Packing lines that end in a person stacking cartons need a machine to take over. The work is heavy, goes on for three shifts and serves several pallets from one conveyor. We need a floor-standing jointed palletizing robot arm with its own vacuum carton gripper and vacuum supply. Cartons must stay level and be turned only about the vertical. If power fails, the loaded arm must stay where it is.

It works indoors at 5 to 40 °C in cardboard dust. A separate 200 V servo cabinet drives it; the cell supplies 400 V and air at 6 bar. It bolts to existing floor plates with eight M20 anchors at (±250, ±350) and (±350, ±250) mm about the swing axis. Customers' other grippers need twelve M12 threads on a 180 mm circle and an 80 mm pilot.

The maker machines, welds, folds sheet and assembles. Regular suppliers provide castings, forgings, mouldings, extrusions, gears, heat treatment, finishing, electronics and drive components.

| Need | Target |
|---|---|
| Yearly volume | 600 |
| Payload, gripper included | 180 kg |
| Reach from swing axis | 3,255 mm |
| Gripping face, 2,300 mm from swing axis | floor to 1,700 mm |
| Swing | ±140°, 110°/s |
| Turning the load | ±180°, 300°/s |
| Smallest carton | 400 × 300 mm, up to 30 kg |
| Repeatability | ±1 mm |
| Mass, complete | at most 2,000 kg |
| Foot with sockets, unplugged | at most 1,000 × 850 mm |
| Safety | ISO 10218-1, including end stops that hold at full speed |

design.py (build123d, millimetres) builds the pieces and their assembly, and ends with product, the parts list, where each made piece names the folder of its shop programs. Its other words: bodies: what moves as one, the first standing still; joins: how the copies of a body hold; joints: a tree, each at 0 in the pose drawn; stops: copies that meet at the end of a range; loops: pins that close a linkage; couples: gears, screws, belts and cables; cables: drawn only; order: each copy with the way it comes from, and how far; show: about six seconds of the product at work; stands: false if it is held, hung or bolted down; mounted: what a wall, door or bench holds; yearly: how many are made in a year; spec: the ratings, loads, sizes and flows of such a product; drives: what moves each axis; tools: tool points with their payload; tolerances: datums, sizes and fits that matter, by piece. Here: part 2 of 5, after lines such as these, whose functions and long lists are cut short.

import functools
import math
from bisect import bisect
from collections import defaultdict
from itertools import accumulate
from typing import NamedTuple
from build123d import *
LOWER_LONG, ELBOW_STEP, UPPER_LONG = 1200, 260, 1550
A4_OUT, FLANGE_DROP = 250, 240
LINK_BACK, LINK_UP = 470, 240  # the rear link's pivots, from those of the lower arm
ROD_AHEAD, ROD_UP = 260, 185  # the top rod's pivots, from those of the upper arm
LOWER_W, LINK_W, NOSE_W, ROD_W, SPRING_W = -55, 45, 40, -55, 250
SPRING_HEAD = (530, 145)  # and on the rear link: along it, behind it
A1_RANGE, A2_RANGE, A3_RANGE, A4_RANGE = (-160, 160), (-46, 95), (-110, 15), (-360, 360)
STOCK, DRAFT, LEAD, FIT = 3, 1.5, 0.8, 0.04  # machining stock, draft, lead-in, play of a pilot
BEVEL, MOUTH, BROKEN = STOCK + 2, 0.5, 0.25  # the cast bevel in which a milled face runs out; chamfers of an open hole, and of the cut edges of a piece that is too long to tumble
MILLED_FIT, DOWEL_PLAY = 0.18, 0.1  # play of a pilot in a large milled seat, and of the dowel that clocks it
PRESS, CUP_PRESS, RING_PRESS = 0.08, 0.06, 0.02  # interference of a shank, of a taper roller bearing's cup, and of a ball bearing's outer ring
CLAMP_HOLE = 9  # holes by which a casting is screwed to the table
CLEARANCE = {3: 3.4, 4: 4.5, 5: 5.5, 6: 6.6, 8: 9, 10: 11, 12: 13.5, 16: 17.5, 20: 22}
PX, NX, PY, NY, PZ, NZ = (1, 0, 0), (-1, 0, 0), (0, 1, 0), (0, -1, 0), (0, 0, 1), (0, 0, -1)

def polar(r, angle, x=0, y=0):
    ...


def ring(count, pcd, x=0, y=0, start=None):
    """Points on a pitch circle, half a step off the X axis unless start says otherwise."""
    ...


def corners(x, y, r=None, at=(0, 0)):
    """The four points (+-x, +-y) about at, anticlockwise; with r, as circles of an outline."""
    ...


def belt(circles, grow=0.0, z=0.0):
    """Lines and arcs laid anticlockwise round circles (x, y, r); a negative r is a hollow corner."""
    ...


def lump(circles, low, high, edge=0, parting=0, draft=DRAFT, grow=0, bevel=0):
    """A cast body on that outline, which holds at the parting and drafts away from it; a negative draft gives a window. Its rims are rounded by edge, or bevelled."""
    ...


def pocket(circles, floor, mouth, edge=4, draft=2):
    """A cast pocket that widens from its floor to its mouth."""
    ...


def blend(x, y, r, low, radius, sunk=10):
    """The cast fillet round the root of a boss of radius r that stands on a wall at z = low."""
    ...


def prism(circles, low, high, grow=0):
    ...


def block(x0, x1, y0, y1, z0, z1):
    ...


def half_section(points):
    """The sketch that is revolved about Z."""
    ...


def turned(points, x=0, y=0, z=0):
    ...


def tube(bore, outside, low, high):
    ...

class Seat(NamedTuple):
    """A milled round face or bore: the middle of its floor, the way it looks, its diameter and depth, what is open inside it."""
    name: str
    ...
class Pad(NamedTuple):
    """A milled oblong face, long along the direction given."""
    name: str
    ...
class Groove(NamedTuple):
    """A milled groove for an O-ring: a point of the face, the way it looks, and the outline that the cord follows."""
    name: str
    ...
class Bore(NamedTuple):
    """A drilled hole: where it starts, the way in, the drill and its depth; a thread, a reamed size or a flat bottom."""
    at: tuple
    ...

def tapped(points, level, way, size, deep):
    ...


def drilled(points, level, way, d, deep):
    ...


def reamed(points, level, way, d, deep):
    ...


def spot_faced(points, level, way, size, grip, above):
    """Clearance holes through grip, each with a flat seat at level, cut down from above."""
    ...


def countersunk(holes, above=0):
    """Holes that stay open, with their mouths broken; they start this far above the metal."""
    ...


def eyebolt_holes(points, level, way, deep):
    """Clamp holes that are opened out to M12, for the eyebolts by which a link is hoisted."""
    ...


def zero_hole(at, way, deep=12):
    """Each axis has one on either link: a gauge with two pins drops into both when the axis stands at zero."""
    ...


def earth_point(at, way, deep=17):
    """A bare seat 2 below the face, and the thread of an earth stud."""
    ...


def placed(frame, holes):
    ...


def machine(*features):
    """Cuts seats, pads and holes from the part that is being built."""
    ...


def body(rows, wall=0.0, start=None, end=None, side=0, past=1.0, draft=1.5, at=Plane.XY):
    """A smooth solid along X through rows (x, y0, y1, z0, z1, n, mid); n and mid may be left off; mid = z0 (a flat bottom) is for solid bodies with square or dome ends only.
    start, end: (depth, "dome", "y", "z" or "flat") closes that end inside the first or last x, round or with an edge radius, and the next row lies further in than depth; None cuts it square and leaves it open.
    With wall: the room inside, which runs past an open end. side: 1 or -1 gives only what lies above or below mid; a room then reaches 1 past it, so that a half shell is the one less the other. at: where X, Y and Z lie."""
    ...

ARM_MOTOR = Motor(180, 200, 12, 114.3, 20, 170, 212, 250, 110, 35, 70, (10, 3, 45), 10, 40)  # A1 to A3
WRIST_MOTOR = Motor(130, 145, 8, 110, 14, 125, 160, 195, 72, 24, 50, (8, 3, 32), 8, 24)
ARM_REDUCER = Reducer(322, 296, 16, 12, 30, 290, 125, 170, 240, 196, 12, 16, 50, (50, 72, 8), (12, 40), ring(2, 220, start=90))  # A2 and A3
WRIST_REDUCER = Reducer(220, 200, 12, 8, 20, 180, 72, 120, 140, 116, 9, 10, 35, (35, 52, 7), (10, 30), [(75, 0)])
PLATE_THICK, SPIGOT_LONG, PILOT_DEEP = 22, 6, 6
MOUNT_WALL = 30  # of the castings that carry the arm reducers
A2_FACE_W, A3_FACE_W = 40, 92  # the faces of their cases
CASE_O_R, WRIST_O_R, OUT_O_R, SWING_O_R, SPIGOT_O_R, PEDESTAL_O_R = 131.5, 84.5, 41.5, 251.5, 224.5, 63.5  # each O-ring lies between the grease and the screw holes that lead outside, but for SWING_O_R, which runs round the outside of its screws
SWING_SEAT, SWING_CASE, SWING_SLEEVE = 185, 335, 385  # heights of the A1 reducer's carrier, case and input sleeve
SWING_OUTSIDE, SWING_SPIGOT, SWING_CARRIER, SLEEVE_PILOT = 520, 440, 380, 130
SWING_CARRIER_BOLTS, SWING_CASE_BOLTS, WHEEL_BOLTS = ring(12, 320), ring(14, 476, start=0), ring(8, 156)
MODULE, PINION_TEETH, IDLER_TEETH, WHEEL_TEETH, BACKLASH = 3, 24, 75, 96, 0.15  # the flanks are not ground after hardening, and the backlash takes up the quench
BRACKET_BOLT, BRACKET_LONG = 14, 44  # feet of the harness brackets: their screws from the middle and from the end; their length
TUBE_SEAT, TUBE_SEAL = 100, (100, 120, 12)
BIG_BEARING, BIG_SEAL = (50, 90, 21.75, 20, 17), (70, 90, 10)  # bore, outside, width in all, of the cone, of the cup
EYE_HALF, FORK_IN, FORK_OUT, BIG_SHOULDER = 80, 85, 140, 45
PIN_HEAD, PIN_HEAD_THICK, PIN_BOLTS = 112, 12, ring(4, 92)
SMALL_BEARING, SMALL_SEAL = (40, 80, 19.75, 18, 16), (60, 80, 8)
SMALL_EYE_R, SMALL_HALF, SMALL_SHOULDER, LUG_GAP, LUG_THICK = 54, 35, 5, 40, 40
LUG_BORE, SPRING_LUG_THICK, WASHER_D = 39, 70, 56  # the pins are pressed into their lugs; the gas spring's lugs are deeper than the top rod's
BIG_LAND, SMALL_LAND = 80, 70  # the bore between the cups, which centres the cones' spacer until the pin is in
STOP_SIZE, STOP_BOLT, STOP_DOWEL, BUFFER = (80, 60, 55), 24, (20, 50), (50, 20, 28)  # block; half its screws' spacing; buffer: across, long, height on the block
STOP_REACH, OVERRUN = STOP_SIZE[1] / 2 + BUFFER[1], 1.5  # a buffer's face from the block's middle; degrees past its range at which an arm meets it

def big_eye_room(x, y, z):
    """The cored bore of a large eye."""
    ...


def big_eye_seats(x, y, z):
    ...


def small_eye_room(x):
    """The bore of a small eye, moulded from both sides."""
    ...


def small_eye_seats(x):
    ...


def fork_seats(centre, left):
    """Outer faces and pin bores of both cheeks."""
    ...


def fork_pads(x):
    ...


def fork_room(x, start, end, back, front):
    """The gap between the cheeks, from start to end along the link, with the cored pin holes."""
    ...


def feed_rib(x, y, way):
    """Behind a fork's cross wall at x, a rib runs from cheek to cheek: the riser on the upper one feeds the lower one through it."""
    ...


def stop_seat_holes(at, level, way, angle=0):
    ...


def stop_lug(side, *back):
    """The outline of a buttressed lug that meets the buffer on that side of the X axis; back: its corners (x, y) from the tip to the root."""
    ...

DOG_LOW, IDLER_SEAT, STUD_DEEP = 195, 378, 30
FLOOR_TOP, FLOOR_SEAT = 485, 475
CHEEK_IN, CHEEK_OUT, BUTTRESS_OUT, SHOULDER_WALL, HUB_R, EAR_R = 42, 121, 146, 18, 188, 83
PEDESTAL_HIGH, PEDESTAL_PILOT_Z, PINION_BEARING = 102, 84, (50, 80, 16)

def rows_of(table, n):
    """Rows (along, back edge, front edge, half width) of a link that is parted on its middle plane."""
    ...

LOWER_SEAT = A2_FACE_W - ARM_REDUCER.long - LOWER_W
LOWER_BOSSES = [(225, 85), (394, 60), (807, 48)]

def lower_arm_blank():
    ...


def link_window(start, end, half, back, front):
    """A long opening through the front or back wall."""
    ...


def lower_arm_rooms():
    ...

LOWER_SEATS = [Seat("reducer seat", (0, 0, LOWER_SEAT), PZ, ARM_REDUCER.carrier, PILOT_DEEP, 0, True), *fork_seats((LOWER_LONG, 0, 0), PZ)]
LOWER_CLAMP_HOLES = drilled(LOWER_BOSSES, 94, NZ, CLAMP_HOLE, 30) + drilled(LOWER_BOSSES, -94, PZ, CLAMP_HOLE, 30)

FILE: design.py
LOWER_HOLES = [
    *spot_faced(ring(ARM_REDUCER.out_count, ARM_REDUCER.out_pcd), LOWER_SEAT - MOUNT_WALL, PZ, 16, MOUNT_WALL, STOCK),
    *drilled([(ARM_REDUCER.out_pcd / 2, 0)], LOWER_SEAT, NZ, ARM_REDUCER.dowel[0] + DOWEL_PLAY, 22), zero_hole((0, HUB_R + 1, 0), NY, 11),
    *countersunk(eyebolt_holes(LOWER_BOSSES[::2], 94, NZ, 26) + LOWER_CLAMP_HOLES[1:2]),
    *countersunk(tapped([point for boss in LOWER_BOSSES[1:] for point in ring(4, 34, *boss)], 94, NZ, 6, 10)),
    *tapped([(LOWER_LONG + x, y) for x, y in PIN_BOLTS], FORK_OUT, NZ, 6, 17)]


def make_lower_arm():
    with BuildPart() as arm:
        add(lower_arm_blank())
        add(lower_arm_rooms(), mode=Mode.SUBTRACT)
        machine(LOWER_SEATS[::2], LOWER_SEATS[1::2], LOWER_HOLES, LOWER_CLAMP_HOLES[3:])
    return arm.part


# ---------------------------------------------------------------- rear link (X along it, Y forward, Z left)
LINK_ROWS = rows_of([(-EAR_R, -EAR_R, EAR_R, 136), (90, -138, 58, 135), (170, -186, 22, 130), (280, -226, -22, 106), (400, -240, -43, 95), (540, -240, -48, 95), (720, -222, -38, 95),
                     (880, -186, -12, 100), (1005, -148, 19, 128), (1100, -114, 54, 135), (LOWER_LONG + EAR_R, -EAR_R, EAR_R, 136)], 6)
LINK_WALL, LINK_GAPS = 13, [(0, 150, -100, -185, 95), (LOWER_LONG, 1025, LOWER_LONG + 100, -155, 95)]
LINK_WINDOWS = [(260, 450, 48, -110, 20), (610, 920, 48, -110, 20)]
LINK_LUG = (SPRING_HEAD[0], -SPRING_HEAD[1])
LINK_LUG_Z = SPRING_W - LUG_GAP - LINK_W
LINK_LUG_BACK, LINK_TUBE = LINK_LUG_Z - SPRING_LUG_THICK, (47, 62)  # the lug runs through to the far wall as a tube of these radii, in a bulkhead
CARRIER_W, CARRIER_THICK = 200, 12  # the blower's bracket
CARRIER_BOLTS = [(720, -136), (720, -192), (865, -158), (965, -136)]
HARNESS_PADS, HARNESS_PAD_Z = [(250, -165), (610, -165)], -126
GUARD_BOLTS = [point for pad in HARNESS_PADS for point in ring(2, 2 * BRACKET_BOLT, *pad, 0)]
LINK_CLAMPS = [(400, -100), (800, -80), (810, -160)]


@functools.cache
def rear_link_blank():
    with BuildPart() as blank:
        add(body(LINK_ROWS, start=(EAR_R, "z"), end=(EAR_R, "z")))
        add([fork_pads(0), fork_pads(LOWER_LONG)])
        add([lump([(*LINK_LUG, 56)], 70, LINK_LUG_Z + STOCK, bevel=BEVEL), blend(*LINK_LUG, 52, 93, 30, 18)])
        add([lump([(x, y, 22)], 60, CARRIER_W - LINK_W + STOCK) for x, y in CARRIER_BOLTS])
        add([lump([(x - 10, y, 28), (x + 10, y, 28)], HARNESS_PAD_Z - STOCK, -60, bevel=BEVEL) for x, y in HARNESS_PADS])
    return blank.part


@functools.cache
def rear_link_rooms():
    with BuildPart() as room:
        add(body(LINK_ROWS[2:-2], LINK_WALL, past=-2))
        add([link_window(*window) for window in LINK_WINDOWS])
        add(lump([(*LINK_LUG, LINK_TUBE[1] + 2)], -100, 100), mode=Mode.SUBTRACT)
        add(lump(corners(1, 120, 8, LINK_LUG), -100, 100), mode=Mode.SUBTRACT)
        add([feed_rib(LINK_GAPS[0][1], -82, 1), feed_rib(LINK_GAPS[1][1], -64, -1)], mode=Mode.SUBTRACT)
    bore = turned([(0, -97), (LINK_TUBE[0] + 1, -97), (LINK_TUBE[0], 40), (WASHER_D / 2 + 4, LINK_LUG_BACK - STOCK), (0, LINK_LUG_BACK - STOCK)], *LINK_LUG)
    return [*room.solids(), bore, *(fork_room(*gap) for gap in LINK_GAPS)]


LINK_SEATS = [
    *fork_seats((0, 0, 0), PZ), *fork_seats((LOWER_LONG, 0, 0), PZ),
    Seat("spring lug face", (*LINK_LUG, LINK_LUG_Z), PZ, 116, STOCK + 1),
    Seat("spring pin bore", (*LINK_LUG, LINK_LUG_BACK - STOCK - 1), PZ, LUG_BORE, SPRING_LUG_THICK + STOCK + 1, 0, True),
    *[Seat("bracket boss", (x, y, CARRIER_W - LINK_W), PZ, 44, STOCK + 1) for x, y in CARRIER_BOLTS],
    *[Pad("harness pad", (x, y, HARNESS_PAD_Z), NZ, 84, 64, STOCK + 1) for x, y in HARNESS_PADS]]
LINK_HOLES = [
    *tapped([(along + x, y) for along in (0, LOWER_LONG) for x, y in PIN_BOLTS], FORK_OUT, NZ, 6, 17),
    *tapped(CARRIER_BOLTS, CARRIER_W - LINK_W, NZ, 16, 32),
    *tapped(GUARD_BOLTS, HARNESS_PAD_Z, PZ, 6, 14),
    *eyebolt_holes(LINK_CLAMPS[::2], 100, NZ, 26),
    Bore((*LINK_LUG, LINK_LUG_BACK - STOCK - 1), PZ, WASHER_D + 2, STOCK + 1, flat=True)]
LINK_CLAMP_HOLES = drilled(LINK_CLAMPS, 100, NZ, CLAMP_HOLE, 34) + drilled(LINK_CLAMPS, -100, PZ, CLAMP_HOLE, 34)


def make_rear_link():
    with BuildPart() as link:
        add(rear_link_blank())
        add(rear_link_rooms(), mode=Mode.SUBTRACT)
        machine(LINK_SEATS[::2], LINK_SEATS[1::2], LINK_HOLES, LINK_CLAMP_HOLES)
    return link.part


# ---------------------------------------------------------------- elbow bracket (origin on the lower arm's pin; X rear, Y up, Z left)
A3 = (0, ELBOW_STEP)
ELBOW_TAIL, ELBOW_HORN = (LINK_BACK, LINK_UP), (-ROD_AHEAD, ELBOW_STEP + ROD_UP)
ELBOW_DRUM_R, ELBOW_RIGHT = 177, -45
A3_PLATE_W = A3_FACE_W - PLATE_THICK
ELBOW_LEFT = A3_PLATE_W + PILOT_DEEP
HORN_W = ROD_W + LUG_GAP
A3_STOP, A3_STOP_W = (256, ELBOW_STEP), 125
ELBOW_ARM_RIGHT = -32


@functools.cache
def elbow_blank():
    with BuildPart() as blank:
        add(lump([(*A3, ELBOW_DRUM_R)], ELBOW_RIGHT, ELBOW_LEFT, 3))
        add(lump([(0, 0, 78), (150, 40, -70), (95, 140, 16), (-95, 140, 16), (-150, 40, -70)], LOWER_W - EYE_HALF, LOWER_W + EYE_HALF, 5))
        add(lump([(60, 330, 85), (60, 170, 50), (330, -130, -290), (*ELBOW_TAIL, 72), (400, 290, 55)], ELBOW_ARM_RIGHT, ELBOW_LEFT - 4, 6))
        add(lump([(*ELBOW_TAIL, EAR_R - 3)], LINK_W - EYE_HALF, LINK_W + EYE_HALF, 5))
        add(lump([(*ELBOW_HORN, 50), (-120, 230, 30), (-20, 395, 30)], HORN_W + 3, HORN_W + LUG_THICK - 3, 6))
        add(lump([(*ELBOW_HORN, 40)], HORN_W - STOCK, HORN_W + LUG_THICK + STOCK))
        ways = [(238, 298, 48), (218, 205, 25), (356, 218, 30), (358, 290, 30)]
        add([pocket(ways, 12, ELBOW_LEFT, 6), pocket(ways, -8, -36, 6)], mode=Mode.SUBTRACT)
        add(lump(corners(58, 28, 8, (A3_STOP[0] - 20, A3_STOP[1])), 5, A3_STOP_W + STOCK))
    return blank.part


@functools.cache
def elbow_rooms():
    """The motor's well and the bores of both eyes."""
    floor = A3_PLATE_W - MOUNT_WALL - STOCK
    well = turned([(0, LOWER_W - EYE_HALF - 1), (181, LOWER_W - EYE_HALF - 1), (181, ELBOW_RIGHT - 15), (165, ELBOW_RIGHT - 1), (163, floor, 3), (126, floor), (126, ELBOW_LEFT + 1), (0, ELBOW_LEFT + 1)], *A3)
    return [well, big_eye_room(0, 0, LOWER_W), big_eye_room(*ELBOW_TAIL, LINK_W)]


ELBOW_SEATS = [
    Seat("plate seat", (*A3, A3_PLATE_W), PZ, ARM_REDUCER.outside, PILOT_DEEP, 244, True),
    *big_eye_seats(0, 0, LOWER_W), *big_eye_seats(*ELBOW_TAIL, LINK_W),
    Seat("horn face", (*ELBOW_HORN, HORN_W), NZ, 86, STOCK + 1),
    Seat("horn back", (*ELBOW_HORN, HORN_W + LUG_THICK), PZ, 86, STOCK + 1),
    Seat("rod pin bore", (*ELBOW_HORN, HORN_W + LUG_THICK + STOCK + 1), NZ, LUG_BORE, LUG_THICK + STOCK + 1, 0, True),
    Pad("stop seat", (A3_STOP[0] - 20, A3_STOP[1], A3_STOP_W), PZ, 140, 80, STOCK + 1)]
ELBOW_MAST, MAST_LEAN = (235, 365), 25  # the cable arm stands on the top flange
ELBOW_BOX, ELBOW_BOX_BOLTS = (265, 262), [(0, 96), (0, -96)]
ELBOW_EARTH, ELBOW_CLAMPS = (185, 365, ELBOW_ARM_RIGHT), [(-185, 385), (330, 290), (320, 215)]
ELBOW_HOLES = [
    *earth_point(ELBOW_EARTH, PZ), *eyebolt_holes(ELBOW_CLAMPS[:2], 25, NZ, 42),
    *spot_faced(ring(ARM_REDUCER.count, ARM_REDUCER.pcd, *A3), A3_PLATE_W - MOUNT_WALL, PZ, 12, MOUNT_WALL, STOCK + 1),
    *stop_seat_holes(A3_STOP, A3_STOP_W, NZ), *countersunk([zero_hole((A3[0], A3[1] + ELBOW_DRUM_R - 1, 55), NY)], 0.5),
    *tapped(ring(2, 2 * BRACKET_BOLT, *ELBOW_MAST, MAST_LEAN), ELBOW_LEFT - 4, NZ, 6, 14),
    *tapped([(ELBOW_BOX[0] + x, ELBOW_BOX[1] + y) for x, y in ELBOW_BOX_BOLTS], ELBOW_ARM_RIGHT, PZ, 6, 14)]
ELBOW_CLAMP_HOLES = drilled(ELBOW_CLAMPS, 25, NZ, CLAMP_HOLE, 42)


def make_elbow_bracket():
    with BuildPart() as elbow:
        add(elbow_blank())
        add(elbow_rooms(), mode=Mode.SUBTRACT)
        machine(ELBOW_SEATS[::2], ELBOW_SEATS[1::2], ELBOW_HOLES, ELBOW_CLAMP_HOLES)
    return elbow.part


# ---------------------------------------------------------------- upper arm (X along it, Y left, Z up)
UPPER_PARTING, UPPER_HUB, UPPER_WALL = 40, 202, 12
UPPER_TABLE = [(-UPPER_HUB, 130, 318, -190, 225), (100, 127, 315, -152, 232), (200, 118, 304, -74, 230), (330, 104, 288, -12, 220), (530, 82, 260, 10, 197),
               (760, 58, 228, 18, 172), (990, 32, 194, 14, 152), (1222, 0, 157, -4, 129), (1405, 14, 137, -35, 101)]
LAP_START, LAP_W = 1240, 64  # the nose is a piece of its own, lapped on here
LAP_ROOT, LAP_DIP = 25, 2  # the cast fillet at the tongue's root dips under the milled face, which runs out in it
TONGUE_CORE = [((1215, 115, 60), 22), ((1410, 108, 26), 14)]  # the core runs on through the tongue and out of its tip: middle and radius at either end
LAP_LINE = [(1292, 51), (1330, 45), (1368, 39)]
LAP_BOLTS, LAP_DOWELS = [(x, z + s * 33) for x, z in LAP_LINE for s in (1, -1)], LAP_LINE[::2]
UPPER_SEAT = A3_FACE_W + ARM_REDUCER.long
COVER_W, COVER_R, COVER_BOLTS = 322, 180, ring(8, 338)
OVALS = [[(304, 122, 40), (374, 122, 40)], [(764, 90, 30), (828, 90, 30)]]
CABLE_EXIT = (1170, 92, 22)
HUB_LUGS = [(A3_RANGE[1] + OVERRUN, stop_lug(-1, (264, 0), (258, 22), (124, 88))), (A3_RANGE[0] - OVERRUN, stop_lug(1, (268, 0), (262, 24), (124, 92)))]  # the lift at which each meets the stop
# The web that carries the reducer (radius, across) tapers from its boss to the shell, and a bulkhead closes the hub to a drum
WEB_IN, WEB_OUT, BULKHEAD = UPPER_SEAT - PILOT_DEEP, UPPER_SEAT + MOUNT_WALL + STOCK, (160, 178)
HUB_WEB = [(0, WEB_IN), (130, WEB_IN), (175, WEB_IN + 9), (280, WEB_IN + 9), (280, WEB_OUT - 6), (175, WEB_OUT - 6), (150, WEB_OUT), (0, WEB_OUT)]
CLAMP_RING_D = (160, 232)  # steel under the heads of the reducer's screws
POSTS = [(1345, 148, 55), (660, 250, 105), (455, 85, 130)]  # along, face, lower screw
POST_SCREWS = 30


def sideways(solid):
    """A solid drawn in the side view (X along, Y up, Z to the right), as the upper arm and the wrist lie."""
    return Plane.XZ * solid


@functools.cache
def upper_arm_blank():
    with BuildPart() as blank:
        add(body([(*row, 7, UPPER_PARTING) for row in UPPER_TABLE], start=(UPPER_HUB, "y"), end=(64, "y")))
        add(sideways(turned([(0, -COVER_W - STOCK), (COVER_R, -COVER_W - STOCK, BEVEL), (COVER_R, -270), (0, -270)])))
        add([sideways(Rot(0, 0, 180 - lift) * prism(lug, -184, -136)) for lift, lug in HUB_LUGS])
        for along, face, low in POSTS:
            inward = 1 if face < 100 else -1
            add(lump(corners(11, 1, 14, (along, face + inward * 10)), UPPER_PARTING - 8, low + POST_SCREWS + 14, 0, UPPER_PARTING, 1, bevel=BEVEL + 1))
        root, cast_face = LAP_START - STOCK + LAP_ROOT, LAP_W - STOCK - 1
        front, tip, _, back = corners(100, 70, 6, (LAP_START + 103, cast_face - 76))
        add(lump([front, tip, (root + LAP_ROOT, cast_face + 8, -8), (root, LAP_W + LAP_DIP - LAP_ROOT, LAP_ROOT), back], -60, 140, 0, UPPER_PARTING, -1), mode=Mode.SUBTRACT)
    return blank.part


@functools.cache
def upper_arm_room():
    with BuildPart() as room:
        add(body([(*row, 6) for row in UPPER_TABLE[:-1]], UPPER_WALL, start=(UPPER_HUB, "y"), past=-2))
        add(sideways(turned([(r, -w) for r, w in HUB_WEB])) & block(-260, BULKHEAD[0], 0, 400, -260, 260), mode=Mode.SUBTRACT)
        add(block(*BULKHEAD, 0, 400, -250, 250), mode=Mode.SUBTRACT)
        add([sideways(Rot(0, 0, 180 - lift) * prism(lug, -184, -136)) for lift, lug in HUB_LUGS], mode=Mode.SUBTRACT)
        add(sideways(prism([(0, 0, 66)], -UPPER_SEAT - MOUNT_WALL - STOCK - 1, -UPPER_SEAT - 10)))
        add(sideways(prism([(0, 0, ARM_REDUCER.waist / 2 + 5)], -190, -115)))
        add(sideways(prism([(0, 0, COVER_R - 24)], -COVER_W - STOCK - 1, -262)))
        add([sideways(prism(OVALS[0], -300, -90)), sideways(prism(OVALS[1], -236, -44))])
        add(Plane.YZ * prism(corners(8, 60, 10, (268, 0)), -UPPER_HUB - 4, -140))
        add(prism([CABLE_EXIT], 90, 142))
        loft([Plane.YZ * Face(belt([(y, z, r)], 0, x)) for (x, y, z), r in TONGUE_CORE], ruled=True)
    return room.part


UPPER_SEATS = [
    Seat("reducer seat", (0, UPPER_SEAT, 0), NY, ARM_REDUCER.carrier, PILOT_DEEP, 0, True),
    Seat("cover face", (0, COVER_W, 0), PY, 2 * COVER_R + 6, STOCK + 1, 304),
    Seat("seat of the clamp ring", (0, UPPER_SEAT + MOUNT_WALL, 0), PY, CLAMP_RING_D[1] + 4, STOCK + 1, 124),
    Pad("lap", (LAP_START + LAP_ROOT + 80, LAP_W, 38), NY, 160, 200, 6),
    *[Pad("post pad", (along, face, (low + POST_SCREWS + UPPER_PARTING + 6) / 2), NY if face < 100 else PY, 58, low + POST_SCREWS - UPPER_PARTING + 34, 6) for along, face, low in POSTS]]
UPPER_CLAMP_HOLES = [*drilled(ring(4, 286), WEB_IN + 2, PY, CLAMP_HOLE, 40), *drilled([(1120, 70)], 8, PY, CLAMP_HOLE, 32), *drilled([(1120, 70)], 178, NY, CLAMP_HOLE, 30)]
UPPER_HOLES = [
    *drilled(ring(ARM_REDUCER.out_count, ARM_REDUCER.out_pcd), UPPER_SEAT + MOUNT_WALL, NY, CLEARANCE[16], MOUNT_WALL + 2),
    *drilled([(-ARM_REDUCER.out_pcd / 2, 0)], UPPER_SEAT, PY, ARM_REDUCER.dowel[0] + DOWEL_PLAY, 22), zero_hole((0, UPPER_SEAT + 16, 227), NZ, 14),
    *tapped(COVER_BOLTS, COVER_W, NY, 6, 14),
    *tapped(LAP_BOLTS, LAP_W, PY, 16, 34), *reamed(LAP_DOWELS, LAP_W, PY, 12, 22),
    *[hole for along, face, low in POSTS for hole in tapped([(along, low), (along, low + POST_SCREWS)], face, PY if face < 100 else NY, 8, 26)]]


def make_upper_arm():
    with BuildPart() as arm:
        add(upper_arm_blank())
        add(upper_arm_room(), mode=Mode.SUBTRACT)
        machine(UPPER_SEATS, UPPER_HOLES, UPPER_CLAMP_HOLES)
    return arm.part


# ---------------------------------------------------------------- arm nose (origin on the wrist pin; X back along the arm, Y up, Z left)
NOSE_LONG, NOSE_LAP, NOSE_PARTING, NOSE_GRIP = UPPER_LONG - LAP_START - 2, LAP_W - NOSE_W, 0, 24
NOSE_CHAMFER = 17  # clears the fillet at the lap's root
NOSE_BOLTS, NOSE_DOWELS = ([(UPPER_LONG - along, up) for along, up in points] for points in (LAP_BOLTS, LAP_DOWELS))
NOSE_TABLE = [(20, -60, 72, -70), (95, -45, 92, -66), (200, -24, 110, -55), (NOSE_LONG + 1, -6, 127, -41)]  # back, lower edge, upper edge, right face
NOSE_CLAMPS = [(220, 45), (128, 2), (128, 58)]


@functools.cache
def arm_nose_blank():
    with BuildPart() as blank:
        add(lump([(0, 0, 78)], -EYE_HALF, EYE_HALF, 6, NOSE_PARTING))
        add(body([(*row, NOSE_LAP + STOCK, (7, 6), NOSE_PARTING) for row in NOSE_TABLE], draft=2))
        add(lump(corners(10, 90, 5, (NOSE_LONG + 15, 60)), -70, 70, 0, NOSE_PARTING, -DRAFT), mode=Mode.SUBTRACT)
        with BuildSketch(Plane.XZ):
            with Locations((NOSE_LONG, NOSE_LAP - NOSE_CHAMFER)):
                Polygon((2, -2), (2, 30), (-30, 30), align=None)
        extrude(amount=150, both=True, mode=Mode.SUBTRACT)
        add(pocket([(108, -6, 18), (278, 21, 18), (278, 87, 18), (108, 60, 18)], NOSE_LAP - NOSE_GRIP - 2, -70, 2, 1.5), mode=Mode.SUBTRACT)
        add([pocket([(x, y, 12)], NOSE_LAP - 6, NOSE_LAP + STOCK + 1, 2, 5) for x, y in NOSE_CLAMPS], mode=Mode.SUBTRACT)
    return blank.part


NOSE_SEATS = [Pad("lap", (202, 40, NOSE_LAP), PZ, 232, 200, STOCK + 1), *big_eye_seats(0, 0, 0)]
NOSE_HOLES = [*spot_faced(NOSE_BOLTS, NOSE_LAP - NOSE_GRIP, PZ, 16, NOSE_GRIP, STOCK), *reamed(NOSE_DOWELS, NOSE_LAP, NZ, 12, NOSE_GRIP + 6)]
NOSE_CLAMP_HOLES = drilled(NOSE_CLAMPS, NOSE_LAP - 6, NZ, CLAMP_HOLE, NOSE_GRIP)


def make_arm_nose():
    with BuildPart() as nose:
        add(arm_nose_blank())
        add(big_eye_room(0, 0, 0), mode=Mode.SUBTRACT)
        machine(NOSE_SEATS, NOSE_HOLES, NOSE_CLAMP_HOLES)
    return nose.part


# ---------------------------------------------------------------- hub cover (X rear, Y up, Z left; z = 0 on the hub)
COVER_RIM, COVER_HIGH, COVER_WALL, HOOD_HIGH = 10, 26, 6, 64
COVER_HOOD = [(-85, 62, 28), (10, 62, 28), (42, 105, 28), (-62, 108, 28)]
COVER_DIMPLES = [(70, -66, 46), (-45, -98, 32)]
HOOD_BOSSES, HOOD_BOSS_TOP, DIMPLE_BOSS = [(0, 100, 20), (-66, 82, 13)], HOOD_HIGH + 6, (84, -74, 15)
AXIS_BOSS, RIM_BOSS = (0, 27, 15), (-112, -66, 15)  # the first carries the clip that holds the wrist's cables on the A3 axis
DIMPLE_BOSS_TOP, RIM_BOSS_TOP = 16, COVER_HIGH + 8


@functools.cache
def hub_cover_blank():
    with BuildPart() as blank:
        add(turned([(0, -STOCK), (COVER_R, -STOCK), (COVER_R - 0.5, COVER_RIM, 2), (160, COVER_RIM), (150, COVER_HIGH, 4), (0, COVER_HIGH)]))
        add(lump(COVER_HOOD, 20, HOOD_HIGH, 10, 20, 6))
        add([lump([boss], HOOD_HIGH - 5, HOOD_BOSS_TOP, 3, HOOD_HIGH - 5, 6) for boss in HOOD_BOSSES])
        add([pocket([dimple], 1 + COVER_WALL, COVER_HIGH + 1, 4, 12) for dimple in COVER_DIMPLES], mode=Mode.SUBTRACT)
        add([lump([DIMPLE_BOSS], COVER_WALL, DIMPLE_BOSS_TOP, 3, COVER_WALL, 6), lump([RIM_BOSS], 20, RIM_BOSS_TOP, 3, 20, 6), lump([AXIS_BOSS], 20, HOOD_BOSS_TOP, 3, 20, 3)])
    return blank.part


def hub_cover_room():
    with BuildPart() as room:
        add(turned([(0, -STOCK - 1), (155, -STOCK - 1), (145, COVER_HIGH - COVER_WALL, 3), (0, COVER_HIGH - COVER_WALL)]))
        add(lump(COVER_HOOD, 15, HOOD_HIGH - COVER_WALL, 5, 20, 6, -COVER_WALL))
        add([lump([dimple], 1, 30, 5, 30, 12, COVER_WALL + 1) for dimple in COVER_DIMPLES], mode=Mode.SUBTRACT)
        for boss, low, top in ((AXIS_BOSS, 15, HOOD_HIGH), (RIM_BOSS, 15, RIM_BOSS_TOP), (DIMPLE_BOSS, 0, DIMPLE_BOSS_TOP)):  # the bosses are hollow
            add(pocket([(*boss[:2], boss[2] - COVER_WALL)], top - COVER_WALL, low, 2, 3))
    return room.part


COVER_SEATS = [Seat("joint face", (0, 0, 0), NZ, 2 * COVER_R + 6, STOCK + 1, 300)]

COVER_HOLES = drilled(COVER_BOLTS, COVER_RIM, NZ, CLEARANCE[6], COVER_RIM + STOCK + 2) + tapped([boss[:2] for boss in (*HOOD_BOSSES, AXIS_BOSS)], HOOD_BOSS_TOP, NZ, 6, 14)


def make_hub_cover():
    with BuildPart() as cover:
        add(hub_cover_blank())
        add(hub_cover_room(), mode=Mode.SUBTRACT)
        machine(COVER_SEATS)
        chamfer(cover.faces().sort_by(Axis.Z)[0].outer_wire().edges(), LEAD)
        machine(COVER_HOLES)
    return cover.part


# ---------------------------------------------------------------- top rod and gas spring eye (X along them, Z left)
ROD_ROWS = rows_of([(20, -30, 30, 22), (130, -16, 32, 19), (600, 14, 62, 19), (1100, 42, 94, 19), (1420, -2, 48, 19), (UPPER_LONG - 20, -27, 33, 22)], 4)  # the bend
ROD_GATE = (700, 45, 18)  # a spot face where the sprue stood
ROD_SEATS = [*small_eye_seats(0), *small_eye_seats(UPPER_LONG), Seat("gate", ROD_GATE, PZ, 28, SMALL_HALF + STOCK + 2 - ROD_GATE[2])]
ROD_CLAMP_HOLES = drilled([(130, 8), (1420, 23)], 22, NZ, CLAMP_HOLE, 44)
SPRING_EYE_LONG, SPRING_STUD, EYE_TAIL = 102, 24, [(-76, 22), (-76, -22)]  # the spring is hoisted by the two holes of the tail
SPRING_EYE_HOLES = [*drilled(EYE_TAIL, 22, NZ, CLEARANCE[12], 46), Bore((SPRING_EYE_LONG + STOCK + 1, 0, 0), NX, 48, STOCK + 1, flat=True), *tapped([(0, 0)], SPRING_EYE_LONG, NX, SPRING_STUD, 36)]


@functools.cache
def top_rod_blank():
    with BuildPart() as blank:
        add(body(ROD_ROWS))
        for x in (0, UPPER_LONG):
            add(lump([(x, 0, SMALL_EYE_R)], -SMALL_HALF, SMALL_HALF, 4))
            add(small_eye_room(x), mode=Mode.SUBTRACT)
    return blank.part


def make_top_rod():
    with BuildPart() as rod:
        add(top_rod_blank())
        machine(ROD_SEATS, ROD_CLAMP_HOLES)
    return rod.part


@functools.cache
def spring_eye_blank():
    with BuildPart() as blank:
        add(lump([(0, 0, SMALL_EYE_R)], -SMALL_HALF, SMALL_HALF, 4))
        add(lump([(0, 0, SMALL_EYE_R - 4), (SPRING_EYE_LONG - 16, -36, 8), (SPRING_EYE_LONG - 16, 36, 8)], -29, 29, 3))
        add(lump([(0, 0, SMALL_EYE_R - 6), *[(x, y, 16) for x, y in EYE_TAIL]], -22, 22, 3))
        add(lump(corners(3, 43, 6, (SPRING_EYE_LONG - 7, 0)), -33, 33, 2))  # the flange that the gas spring bears on
        add(small_eye_room(0), mode=Mode.SUBTRACT)
    return blank.part


def make_spring_eye():
    with BuildPart() as eye:
        add(spring_eye_blank())
        machine(small_eye_seats(0), SPRING_EYE_HOLES)
    return eye.part


# ---------------------------------------------------------------- wrist housing (origin on its pin, axes as the robot's)
BARREL = (-A4_OUT, 0)
BARREL_R, BARREL_LOW, WRIST_BOX, MOTOR_WELL = 124, -205, (-58, 42), 88
TOOL_FLANGE_GRIP = 28
A4_PLATE_Z = TOOL_FLANGE_GRIP - FLANGE_DROP + WRIST_REDUCER.long + PLATE_THICK  # the motor's face
WRIST_OUTLINE = [(-140, -171, 20), (-140, 118, 20), (-340, 102, 36), (-354, -169, 22)]
WRIST_LUG = (-ROD_AHEAD, ROD_UP)
WRIST_LUG_Y, WRIST_TOP = LUG_GAP - ROD_W, ROD_UP + 45  # the lug has a flat to stand on while it is milled
WRIST_CLIP = (-133, -135)
# A hose clamp stands square on the drafted front wall, turned so that the hose runs down to the left; its screw has a boss in the tray
HOSE_SEAT_UP, HOSE_SEAT_RIGHT, HOSE_SEAT_TURN, HOSE_SEAT_GRIP = 15, 60, -135, 17
HOSE_SEAT = Pos(min(x - r for x, _, r in WRIST_OUTLINE), 0) * Rot(0, DRAFT - 90, 0) * Pos(HOSE_SEAT_UP, HOSE_SEAT_RIGHT) * Rot(0, 0, HOSE_SEAT_TURN)
LID_Y, LID_BOLTS = -194, [(-205, -28), (-205, 18), (-132, -28), (-132, 18)]


@functools.cache
def wrist_blank():
    def cheek(y0, y1, shift):
        return body([(-150, y0 + shift, y1 + shift, -54, 38, 6, 0), (-105, y0 + shift, y1 + shift, -58, 42, 6, 0), (-62, y0 + shift / 3, y1 + shift / 3, -66, 60, 6, 0), (78, y0, y1, -78, 78, 6, 0)], end=(78, "y"))

    middle = WRIST_LUG_Y + LUG_THICK / 2
    upright = Plane((-ROD_AHEAD, middle, 0), x_dir=PZ, z_dir=PY)
    with BuildPart() as blank:
        add(lump(WRIST_OUTLINE, *WRIST_BOX, 5))
        add(turned([(0, BARREL_LOW), (BARREL_R - 4, BARREL_LOW, 2), (BARREL_R - 3, -165), (BARREL_R - 1.5, -162), (BARREL_R + 1, -30), (0, -30)], *BARREL))
        add([cheek(-NOSE_W - 134, -NOSE_W - FORK_IN - 1, 0), cheek(FORK_IN + 1 - NOSE_W, 134 - NOSE_W, 16)])
        for side in (1, -1):
            add(Pos(0, -NOSE_W) * Plane((0, 0, 0), z_dir=(0, side, 0)).location * turned([(0, 100), (62, 100), (62, FORK_OUT + STOCK, BEVEL), (0, FORK_OUT + STOCK)]))
        add(body([(0, -92, 92, -26.4, 26.4, 8), (120, -64, 64, -24.1, 24.1, 8), (ROD_UP + 50, -50, 50, -21.9, 21.9, 8)], end=(50, "z"), draft=0, at=upright))
        add(block(-ROD_AHEAD - 50, -ROD_AHEAD + 50, middle - 30, middle + 30, WRIST_TOP, ROD_UP + 60), mode=Mode.SUBTRACT)
        add(lump(corners(44, 6, 6, (-168, LID_Y + 8)), -42, 32, 2, 0, 1))
    return blank.part


@functools.cache
def wrist_rooms():
    """The motor's well, the cable tray beside it and the pin holes."""
    well, seat = WRIST_REDUCER.outside / 2, A4_PLATE_Z - STOCK
    with BuildPart() as room:
        add(turned([(0, BARREL_LOW - 1), (well + 2, BARREL_LOW - 1), (well + 2, A4_PLATE_Z - PILOT_DEEP - 6), (well - STOCK, A4_PLATE_Z - PILOT_DEEP - 1), (well - STOCK, seat), (MOTOR_WELL, seat), (MOTOR_WELL, 0), (0, 0)], *BARREL))
        add(lump([(-158, -160, 16), (-158, 73, 16), (-346, 73, 16), (-346, -160, 16)], WRIST_BOX[0] + 14, WRIST_BOX[1] + 1, 6, WRIST_BOX[1] + 1, 0.5))
        add(sideways(prism(corners(12, 16, 10, (-172, -5)), 160, -LID_Y + 6)))
        add(HOSE_SEAT * turned([(0, -HOSE_SEAT_GRIP), (13, -HOSE_SEAT_GRIP, BEVEL), (13, -5), (0, -5)]), mode=Mode.SUBTRACT)
    return [*room.solids(), *(Pos(0, -NOSE_W) * sideways(prism([(0, 0, BIG_SEAL[0] / 2 - STOCK)], s * 114 - 31, s * 114 + 31)) for s in (1, -1))]


WRIST_SEATS = [
    Seat("plate seat", (*BARREL, A4_PLATE_Z), NZ, WRIST_REDUCER.outside, PILOT_DEEP + 6, 168, fit=True),
    *fork_seats((0, -NOSE_W, 0), NY),
    Seat("lug face", (WRIST_LUG[0], WRIST_LUG_Y, WRIST_LUG[1]), NY, 106, 5),
    Seat("lug back", (WRIST_LUG[0], WRIST_LUG_Y + LUG_THICK, WRIST_LUG[1]), PY, 66, 5),
    Seat("rod pin bore", (WRIST_LUG[0], WRIST_LUG_Y - 5, WRIST_LUG[1]), PY, LUG_BORE, LUG_THICK + 5, 0, True),
    Pad("cover face", (-168, LID_Y, -5), NY, 112, 88, 5)]
WRIST_HOLES = [
    *tapped(ring(WRIST_REDUCER.count, WRIST_REDUCER.pcd, *BARREL), A4_PLATE_Z, PZ, 8, 20),
    *tapped(PIN_BOLTS, -NOSE_W - FORK_OUT, PY, 6, 17), *tapped(LID_BOLTS, LID_Y, PY, 5, 10), *countersunk([zero_hole((BARREL[0] - BARREL_R, 0, -100), PX)], 0.5),
    *tapped([WRIST_CLIP], WRIST_BOX[1], NZ, 6, 12), *placed(HOSE_SEAT, drilled([(0, 0)], 0, NZ, CLEARANCE[8], HOSE_SEAT_GRIP + 2))]
WRIST_CLAMP_HOLES = [*drilled([(-335, -145), (-170, -145)], WRIST_BOX[0] + 14, NZ, CLAMP_HOLE, 18), *drilled([(-150, 120)], WRIST_BOX[1], NZ, CLAMP_HOLE, 104),
                     *drilled([(-300, 75), (-220, 75)], 145, NY, CLAMP_HOLE, 60), *drilled([(-92, -8)], 108, NY, CLAMP_HOLE, 64), *drilled([(-92, -8)], -180, PY, CLAMP_HOLE, 64)]


def make_wrist_housing():
    with BuildPart() as wrist:
        add(wrist_blank())
        add(wrist_rooms(), mode=Mode.SUBTRACT)
        machine(WRIST_SEATS[::2], WRIST_SEATS[1::2], WRIST_HOLES, WRIST_CLAMP_HOLES)
    return wrist.part


# ---------------------------------------------------------------- suction box (z = 0 at its open underside)
BOX_HALF, BOX_HIGH, BOX_RIM, BOX_ROOF = (390, 190), 36, 16, 7
SADDLE_BOLTS, PORT_X, PORT_D, PORT_PCD = corners(179, 55), 285, 54, 108
PORT_BOLTS, VALVE_AT = ring(4, PORT_PCD, PORT_X), (-245, -125)
VALVE_BOLTS = [(VALVE_AT[0] + x, VALVE_AT[1]) for x in (-68, 68)]
FACE_BOLTS = [(x, y) for x in range(-300, 301, 120) for y in (-181, 181)] + corners(381, 60) + [(-120, 0), (120, 0)]  # between the foam's cells
BOX_PARTING, SADDLE_BOSS_END = BOX_HIGH - BOX_ROOF + 1, 7
BOX_OUTLINE = corners(BOX_HALF[0] - 10, BOX_HALF[1] - 10, 10)


@functools.cache
def suction_box_blank():
    with BuildPart() as blank:
        add(lump(BOX_OUTLINE, -STOCK, BOX_HIGH, 2.5, BOX_PARTING))
        with BuildPart(mode=Mode.SUBTRACT):  # the vacuum chamber with its ribs and bosses
            add(pocket(corners(BOX_HALF[0] - BOX_RIM - 14, BOX_HALF[1] - BOX_RIM - 14, 12), BOX_HIGH - BOX_ROOF, -STOCK - 1))
            add([lump([(x, y, 14)], SADDLE_BOSS_END, BOX_HIGH, 3, BOX_HIGH, 3) for x, y in SADDLE_BOLTS], mode=Mode.SUBTRACT)
            add([lump([(x, y, 10)], 16, BOX_HIGH, 2, BOX_HIGH, 3) for x, y in PORT_BOLTS + VALVE_BOLTS], mode=Mode.SUBTRACT)
            add([lump([(x, y, 11)], -STOCK, BOX_HIGH, 0, BOX_HIGH, 2) for x, y in FACE_BOLTS[-2:]], mode=Mode.SUBTRACT)
            add([lump([(-380, y, 5), (380, y, 5)], 14, BOX_HIGH, 0, BOX_HIGH, 2) for y in (-55, 55)], mode=Mode.SUBTRACT)
        add(lump([(PORT_X, 0, PORT_D / 2)], 20, BOX_HIGH + 1, 0, BOX_PARTING, -2), mode=Mode.SUBTRACT)
    return blank.part


BOX_SEATS = [*[Pad("long rim", (0, y, 0), NZ, 800, 36, STOCK + 1) for y in (-181, 181)], *[Pad("short rim", (x, 0, 0), NZ, 36, 380, STOCK + 1) for x in (-381, 381)],
             *[Seat("boss", (x, y, 0), NZ, 30, STOCK + 1) for x, y in FACE_BOLTS[-2:]]]
BOX_HOLES = [*tapped(FACE_BOLTS, 0, PZ, 5, 11), *tapped(SADDLE_BOLTS, BOX_HIGH, NZ, 10, 19), *tapped(PORT_BOLTS + VALVE_BOLTS, BOX_HIGH, NZ, 6, 12),
             *drilled([VALVE_AT], BOX_HIGH, NZ, 6, BOX_ROOF + 2)]


def make_suction_box():
    with BuildPart() as box:
        add(suction_box_blank())
        machine(BOX_SEATS[:2], BOX_SEATS[2:], BOX_HOLES)
    return box.part


# ---------------------------------------------------------------- turned pieces: profiles (r, z, chamfer), anticlockwise from the lower end of the bore
CONE_BACK, SMALL_CONE_BACK = BIG_SHOULDER + BIG_BEARING[2], SMALL_SHOULDER + SMALL_BEARING[2]
PIN_END, SLEEVE_FLOOR, SLEEVE_SEAT = -105, -110, -122
K5 = 0.02  # what a bearing's seat is larger than its bore
BIG_R, BIG_END_R, COLLAR_R = (BIG_BEARING[0] + K5) / 2, (BIG_BEARING[0] - FIT) / 2, (BIG_SEAL[0] - FIT) / 2
BIG_PIN = [(0, PIN_END), (BIG_END_R, PIN_END, 1.5), (BIG_END_R, -CONE_BACK), (BIG_R, -CONE_BACK), (BIG_R, CONE_BACK), (COLLAR_R, CONE_BACK, 1.5), (COLLAR_R, FORK_OUT), (PIN_HEAD / 2, FORK_OUT, 0.5), (PIN_HEAD / 2, FORK_OUT + PIN_HEAD_THICK, 2), (0, FORK_OUT + PIN_HEAD_THICK)]
PIN_SCREW_SEAT = FORK_OUT + PIN_HEAD_THICK - 6.5
BIG_PIN_HOLES = [*tapped([(0, 0)], PIN_END, PZ, 16, 32), *spot_faced(PIN_BOLTS, PIN_SCREW_SEAT, NZ, 6, 6, 6.5)]
BIG_SLEEVE = [(CLEARANCE[16] / 2, SLEEVE_SEAT), (14, SLEEVE_SEAT), (14, -FORK_OUT, 0.5), (COLLAR_R, -FORK_OUT, 1), (COLLAR_R, -CONE_BACK, 1.5), (BIG_BEARING[0] / 2, -CONE_BACK, 1),
              (BIG_BEARING[0] / 2, SLEEVE_FLOOR), (CLEARANCE[16] / 2, SLEEVE_FLOOR)]
PIN_PRESS, WASHER_THICK = 0.03, 12
SMALL_R, SMALL_END_R, SMALL_HEAD_R = (SMALL_BEARING[0] + K5) / 2, (LUG_BORE + PIN_PRESS) / 2, SMALL_SEAL[0] / 2


def overhung_pin(lug):
    """Its profile and its thread. It ends 2 short of the lug's back; its M16, class 12.9, is tightened to 120 kN on the gas spring and to 70 kN on the top rod."""
    end = 2 - LUG_GAP - lug
    return ([(0, end), (SMALL_END_R, end, 1.5), (SMALL_END_R, -SMALL_CONE_BACK), (SMALL_R, -SMALL_CONE_BACK), (SMALL_R, SMALL_CONE_BACK), (SMALL_HEAD_R, SMALL_CONE_BACK, 1.5), (SMALL_HEAD_R, SMALL_HALF + 3, 1.5), (0, SMALL_HALF + 3)],
            tapped([(0, 0)], end, PZ, 16, 30))


PIN_SPACER = [((LUG_BORE + 0.1) / 2, -LUG_GAP, 0.5), (SMALL_HEAD_R, -LUG_GAP, 0.5), (SMALL_HEAD_R, -SMALL_CONE_BACK, 1.5), ((LUG_BORE + 0.1) / 2, -SMALL_CONE_BACK, 1)]
# A tube between the cones takes the screw's force past the rollers, and its collar keeps it on the eye's axis within 0.5
# It is drawn for nominal bearings. Its blank is 0.9 longer (bearings and fits ask up to 0.84), and is ground to the gap that is gauged between the cones of its own eye, less 0.02 of preload
SPACER_SPARE, SPACER_PRELOAD = 0.9, 0.02


def cone_spacer_profile(bore, outside, half, land, collar):
    r, rim = (bore + 0.3) / 2, land / 2 - 0.5
    return [(r, -half, 0.5), (outside / 2, -half, 0.5), (outside / 2, -collar), (rim, -collar, 0.5), (rim, collar, 0.5), (outside / 2, collar), (outside / 2, half, 0.5), (r, half, 0.5)]


CONE_FRONT, SMALL_CONE_FRONT = CONE_BACK - BIG_BEARING[3], SMALL_CONE_BACK - SMALL_BEARING[3]
BIG_ABUTMENT, SMALL_ABUTMENT = 58, 49  # DIN 5418 for 30210 and 30208: outside these, and to 3 behind the cup, runs the cage
BIG_CONE_SPACER = cone_spacer_profile(BIG_BEARING[0], BIG_ABUTMENT, CONE_FRONT, BIG_LAND, 15)
SMALL_CONE_SPACER = cone_spacer_profile(SMALL_BEARING[0], SMALL_ABUTMENT, SMALL_CONE_FRONT, SMALL_LAND, 2)
PIN_WASHER = [(CLEARANCE[16] / 2, -WASHER_THICK), (WASHER_D / 2, -WASHER_THICK, 1), (WASHER_D / 2, 0, 0.5), (CLEARANCE[16] / 2, 0)]  # hardened; it stays elastic to 200 kN


def plate_profile(motor, reducer, spigot=0):
    """A motor plate: z = 0 on the reducer's side, the motor's pilot and the seal's seat on the other. It sits on the reducer's spigot, or with one of its own in the bore that holds the reducer."""
    r, seal, recess, pilot = (reducer.outside - MILLED_FIT) / 2, reducer.seal, 4 - PLATE_THICK, reducer.spigot / 2
    bore = seal[1] / 2 - 4
    back = ([(r - 0.5, -PLATE_THICK, 1), (r - 0.5, 0, 1), (pilot - FIT / 2, 0), (pilot - FIT / 2, spigot, LEAD), (bore, spigot, 1)] if spigot else
            [(r, -PLATE_THICK, 1), (r, 0, 1), (pilot, 0, LEAD), (pilot, -SPIGOT_LONG - 0.5), (bore, -SPIGOT_LONG - 0.5)])
    return [(bore, recess + seal[2]), (seal[1] / 2, recess + seal[2]), (seal[1] / 2, recess, LEAD), (motor.pilot / 2, recess), (motor.pilot / 2, -PLATE_THICK, LEAD), *back]


def plate_holes(motor, reducer):
    return [*drilled(ring(reducer.count, reducer.pcd), -PLATE_THICK, PZ, CLEARANCE[reducer.screw], PLATE_THICK + 2), *tapped(ring(4, motor.pcd), -PLATE_THICK, PZ, motor.screw, PLATE_THICK + 4),
            *[Bore((x, y, -PLATE_THICK), PZ, 9, PLATE_THICK + 6, 10, PLATE_THICK + 3, 1) for x, y in reducer.ports]]


A2_SPIGOT = 16
ARM_PLATE, SHOULDER_PLATE, WRIST_PLATE = plate_profile(ARM_MOTOR, ARM_REDUCER), plate_profile(ARM_MOTOR, ARM_REDUCER, A2_SPIGOT), plate_profile(WRIST_MOTOR, WRIST_REDUCER)
ARM_PLATE_HOLES, WRIST_PLATE_HOLES = plate_holes(ARM_MOTOR, ARM_REDUCER), plate_holes(WRIST_MOTOR, WRIST_REDUCER)
PLATE_GROOVE = Groove("groove of the O-ring", (0, 0, 0), PZ, [(0, 0, CASE_O_R)])

# The tool flange has twelve M12 threads, 24 deep, on a circle of 180
FLANGE_D, FLANGE_PILOT, TOOL_BOLTS, TOOL_DOWEL, FLANGE_SCREW_SEAT = 210, 80, ring(12, 180), polar(90, 0), 11
TOOL_FLANGE = [(0, 8), (FLANGE_PILOT / 2, 8), (FLANGE_PILOT / 2, 0, LEAD), (FLANGE_D / 2, 0, 1), (FLANGE_D / 2, TOOL_FLANGE_GRIP + 4, 1), (WRIST_REDUCER.carrier / 2, TOOL_FLANGE_GRIP + 4, LEAD),
               (WRIST_REDUCER.carrier / 2, TOOL_FLANGE_GRIP), (0, TOOL_FLANGE_GRIP)]
FLANGE_DRAIN = Rot(0, 0, 120) * Pos(FLANGE_D / 2, 0, 18) * Rot(0, 90, 0)  # the outlet of A4's grease
TOOL_FLANGE_HOLES = [*[hole._replace(deep=34) for hole in tapped(TOOL_BOLTS, 0, PZ, 12, 24)], *reamed([TOOL_DOWEL], 0, PZ, 10, 16),
                     *spot_faced(ring(WRIST_REDUCER.out_count, WRIST_REDUCER.out_pcd), FLANGE_SCREW_SEAT, PZ, 10, TOOL_FLANGE_GRIP - FLANGE_SCREW_SEAT, FLANGE_SCREW_SEAT),
                     *reamed([(WRIST_REDUCER.out_pcd / 2, 0)], TOOL_FLANGE_GRIP, NZ, WRIST_REDUCER.dowel[0], 17), zero_hole((-FLANGE_D / 2, 0, 18), PX, 10),
                     Bore(tuple(FLANGE_DRAIN.position), tuple(-Plane(FLANGE_DRAIN).z_dir), 9, 89, 10, 12, 1), Bore(tuple((FLANGE_DRAIN * Pos(18 - TOOL_FLANGE_GRIP, 0, -87)).position), NZ, 8, 11)]
HEAD_THICK, COLUMN_LONG, COLUMN_D, COLUMN_BORE, COLUMN_BOLTS = 16, 179, 130, 94, ring(8, 112)
GRIPPER_FLANGE = [(30, -HEAD_THICK, 1), (FLANGE_D / 2, -HEAD_THICK, 1), (FLANGE_D / 2, 0, 1), ((FLANGE_PILOT - FIT) / 2, 0), ((FLANGE_PILOT - FIT) / 2, SPIGOT_LONG, LEAD), (30, SPIGOT_LONG, 1)]
GRIPPER_FLANGE_HOLES = [*drilled(TOOL_BOLTS, 0, NZ, CLEARANCE[12], HEAD_THICK + 2), *reamed([TOOL_DOWEL], 0, NZ, 10, HEAD_THICK + 4), *spot_faced(COLUMN_BOLTS, -8.5, NZ, 8, 8, 8.5)]

# A1 gear train and cable tube, at their heights in the robot
TUBE_LOW, TUBE_TOP, TUBE_BORE, TUBE_OUTSIDE = 155, 484, 90, 110
CABLE_TUBE = [(TUBE_BORE / 2, TUBE_LOW, 1.5), ((TUBE_SEAT + PRESS) / 2, TUBE_LOW, 1), ((TUBE_SEAT + PRESS) / 2, SWING_SEAT), (TUBE_OUTSIDE / 2, SWING_SEAT, 0.5), (TUBE_OUTSIDE / 2, 445, 1),
              (TUBE_SEAL[0] / 2, 445), (TUBE_SEAL[0] / 2, TUBE_TOP, 1.5), (TUBE_BORE / 2, TUBE_TOP, 1.5)]
GEAR_LOW, GEAR_TOP, WHEEL_HUB = SWING_SLEEVE, SWING_SLEEVE + 35, SWING_SLEEVE + 18
IDLER_BEARING, IDLER_LOW, IDLER_TOP = (40, 80, 18), IDLER_SEAT + 3, IDLER_SEAT + 45
CIRCLIP = (37.5, 1.75, 1.85)  # DIN 471, 40: groove, thickness, width of the groove
PINION_FOOT = FLOOR_SEAT - SPIGOT_LONG  # the shoulder under its bearing
SWING_MOTOR_Z = FLOOR_SEAT + PEDESTAL_HIGH
SOCKET_FLOOR, PINION_TOP = SWING_MOTOR_Z - ARM_MOTOR.shaft_long, SWING_MOTOR_Z - 7
PINION_SCREW_SEAT = SOCKET_FLOOR - 37


def tip_r(teeth):
    return MODULE * (teeth + 2) / 2


WHEEL = [(SLEEVE_PILOT / 2, GEAR_LOW, LEAD), (tip_r(WHEEL_TEETH), GEAR_LOW, 1), (tip_r(WHEEL_TEETH), GEAR_TOP, 1), (122, GEAR_TOP, 1), (122, WHEEL_HUB), (SLEEVE_PILOT / 2, WHEEL_HUB, LEAD)]
WHEEL_HOLES = drilled(WHEEL_BOLTS, WHEEL_HUB, NZ, CLEARANCE[8], 20)
IDLER_BORE = IDLER_BEARING[1] - RING_PRESS
IDLER = [(36, IDLER_LOW + IDLER_BEARING[2]), (IDLER_BORE / 2, IDLER_LOW + IDLER_BEARING[2]), (IDLER_BORE / 2, IDLER_LOW, LEAD), (54, IDLER_LOW, 1), (54, GEAR_LOW),
         (tip_r(IDLER_TEETH), GEAR_LOW, 1), (tip_r(IDLER_TEETH), GEAR_TOP, 1), (54, GEAR_TOP), (54, IDLER_TOP, 1), (IDLER_BORE / 2, IDLER_TOP, LEAD),
         (IDLER_BORE / 2, IDLER_TOP - IDLER_BEARING[2]), (36, IDLER_TOP - IDLER_BEARING[2])]
IDLER_STUD = [(0, IDLER_SEAT - STUD_DEEP), (20 + PRESS / 2, IDLER_SEAT - STUD_DEEP, 1), (20 + PRESS / 2, IDLER_SEAT), (25, IDLER_SEAT), (25, IDLER_LOW), (20, IDLER_LOW), (20, IDLER_TOP + 8, 1), (0, IDLER_TOP + 8)]
STUD_GROOVE = tube(CIRCLIP[0], 42, IDLER_TOP, IDLER_TOP + CIRCLIP[2])
PINION = [(CLEARANCE[10] / 2, PINION_SCREW_SEAT), (9, PINION_SCREW_SEAT), (9, GEAR_LOW - 2), (tip_r(PINION_TEETH), GEAR_LOW - 2, 1), (tip_r(PINION_TEETH), GEAR_TOP + 2, 1), (29, GEAR_TOP + 2), (29, PINION_FOOT, 0.5),
          ((PINION_BEARING[0] + K5) / 2, PINION_FOOT), ((PINION_BEARING[0] + K5) / 2, PINION_TOP, 1.5), (ARM_MOTOR.shaft / 2, PINION_TOP, LEAD), (ARM_MOTOR.shaft / 2, SOCKET_FLOOR), (CLEARANCE[10] / 2, SOCKET_FLOOR)]
KEYWAY_TO, KEYWAY_LOW = ARM_MOTOR.shaft / 2 + ARM_MOTOR.key[1] + 0.3, SOCKET_FLOOR + 12


def lathed(profile, *holes):
    with BuildPart() as piece:
        revolve(half_section(profile), Axis.Z)
        machine(*holes)
    return piece.part


def gear_outline(teeth, z):
    """Involute teeth of 20 degrees, the first on the X axis."""
    pitch_r, angle = MODULE * teeth / 2, math.radians(20)
    base_r, root_r = pitch_r * math.cos(angle), pitch_r - 1.25 * MODULE
    involute = lambda a: math.tan(a) - a
    half = lambda r: math.degrees((math.pi * MODULE / 2 - BACKLASH) / (2 * pitch_r) + involute(angle) - involute(math.acos(min(base_r / r, 1))))
    radii, edges = (root_r, pitch_r - MODULE / 2, tip_r(teeth)), []
    flank = [radii[0] + (radii[2] - radii[0]) * k / 5 for k in range(6)]
    for k in range(teeth):
        at, step = 360 * k / teeth, 360 / teeth
        point = lambda r, a: Vector(*polar(r, at + a), z)
        edges += [Edge.make_spline([point(r, -half(r)) for r in flank]), Edge.make_three_point_arc(*(point(flank[-1], s * half(flank[-1])) for s in (-1, 0, 1))),
                  Edge.make_spline([point(r, half(r)) for r in flank[::-1]]), Edge.make_line(point(root_r, half(root_r)), point(root_r, step - half(root_r)))]
    return Face(Wire(edges))


def toothed(profile, teeth, low, top, holes=()):
    with BuildPart() as gear:
        revolve(half_section([p[:2] if p[0] == tip_r(teeth) else p for p in profile]), Axis.Z)
        add(turned(tube(2 * tip_r(teeth) - 5 * MODULE, 2 * tip_r(teeth) + 2, low, top)), mode=Mode.SUBTRACT)
        extrude(gear_outline(teeth, low) - Face(belt([(0, 0, tip_r(teeth) - 3 * MODULE)], 0, low)), top - low, PZ)
        machine(*holes)
    return gear.part


def make_large_pin():
    return lathed(BIG_PIN, BIG_PIN_HOLES)


def make_pin_sleeve():
    return lathed(BIG_SLEEVE)


def make_small_pin():
    return lathed(*overhung_pin(LUG_THICK))


def make_spring_pin():
    return lathed(*overhung_pin(SPRING_LUG_THICK))


def make_pin_spacer():
    return lathed(PIN_SPACER)


def make_pin_washer():
    return lathed(PIN_WASHER)


def make_large_cone_spacer():
    return lathed(BIG_CONE_SPACER)


def make_small_cone_spacer():
    return lathed(SMALL_CONE_SPACER)


def make_shoulder_motor_plate():
    return lathed(SHOULDER_PLATE, [PLATE_GROOVE], ARM_PLATE_HOLES)


def make_arm_motor_plate():
    return lathed(ARM_PLATE, ARM_PLATE_HOLES)


def make_wrist_motor_plate():
    return lathed(WRIST_PLATE, WRIST_PLATE_HOLES)


def make_tool_flange():
    return lathed(TOOL_FLANGE, TOOL_FLANGE_HOLES)


def make_gripper_flange():
    return lathed(GRIPPER_FLANGE, GRIPPER_FLANGE_HOLES)


def make_cable_tube():
    return lathed(CABLE_TUBE)


def make_idler_stud():
    with BuildPart() as stud:
        revolve(half_section(IDLER_STUD), Axis.Z)
        revolve(half_section(STUD_GROOVE), Axis.Z, mode=Mode.SUBTRACT)
    return stud.part


def make_swing_wheel():
    return toothed(WHEEL, WHEEL_TEETH, GEAR_LOW, GEAR_TOP, [WHEEL_HOLES])


def make_idler_gear():
    return toothed(IDLER, IDLER_TEETH, GEAR_LOW, GEAR_TOP)


def make_swing_pinion():
    with BuildPart() as pinion:
        add(toothed(PINION, PINION_TEETH, GEAR_LOW - 2, GEAR_TOP + 2))
        add(block(0, KEYWAY_TO, -ARM_MOTOR.key[0] / 2, ARM_MOTOR.key[0] / 2, KEYWAY_LOW, PINION_TOP + 1), mode=Mode.SUBTRACT)
    return pinion.part


# ---------------------------------------------------------------- gripper column (z = 0 under its foot)
COLUMN_FOOT, COLUMN_FOOT_THICK, FOOT_BOLTS = (132, 80), 20, corners(112, 58)  # the foot reaches to the saddle's legs, and two gussets carry it
COLUMN_SEATS = [Pad("foot", (0, 0, 0), NZ, 2 * COLUMN_FOOT[0] + 12, 2 * COLUMN_FOOT[1] + 12, STOCK + 1), Seat("head", (0, 0, COLUMN_LONG), PZ, COLUMN_D + 10, STOCK + 1, COLUMN_BORE - 10)]
COLUMN_HOLES = tapped(FOOT_BOLTS, 0, PZ, 10, COLUMN_FOOT_THICK + 3) + tapped(COLUMN_BOLTS, COLUMN_LONG, NZ, 8, 20)


@functools.cache
def column_blank():
    with BuildPart() as blank:
        add(lump(corners(COLUMN_FOOT[0] - 14, COLUMN_FOOT[1] - 14, 14), -STOCK, COLUMN_FOOT_THICK, 3, -STOCK))
        add(turned([(0, 10), (COLUMN_D / 2 + 3, 10), (COLUMN_D / 2, COLUMN_LONG + STOCK), (0, COLUMN_LONG + STOCK)]))
        loft([Face(belt([(-reach, 0, r), (reach, 0, r)], 0, z)) for reach, r, z in ((COLUMN_FOOT[0] - 14, 8, COLUMN_FOOT_THICK - 2), (COLUMN_D / 2 - 8, 5, COLUMN_LONG - 45))], ruled=True)
    return blank.part


def column_room():
    """The bore is plain, so that the wall thickens from the head to the foot, which feeds it."""
    return prism([(0, 0, COLUMN_BORE / 2)], -STOCK - 1, COLUMN_LONG + STOCK + 1)


def make_gripper_column():
    with BuildPart() as column:
        add(column_blank())
        add(column_room(), mode=Mode.SUBTRACT)
        machine(COLUMN_SEATS, COLUMN_HOLES)
    return column.part


# ---------------------------------------------------------------- sawn pieces
STOP_SCREW_SEAT = STOP_SIZE[2] - 17
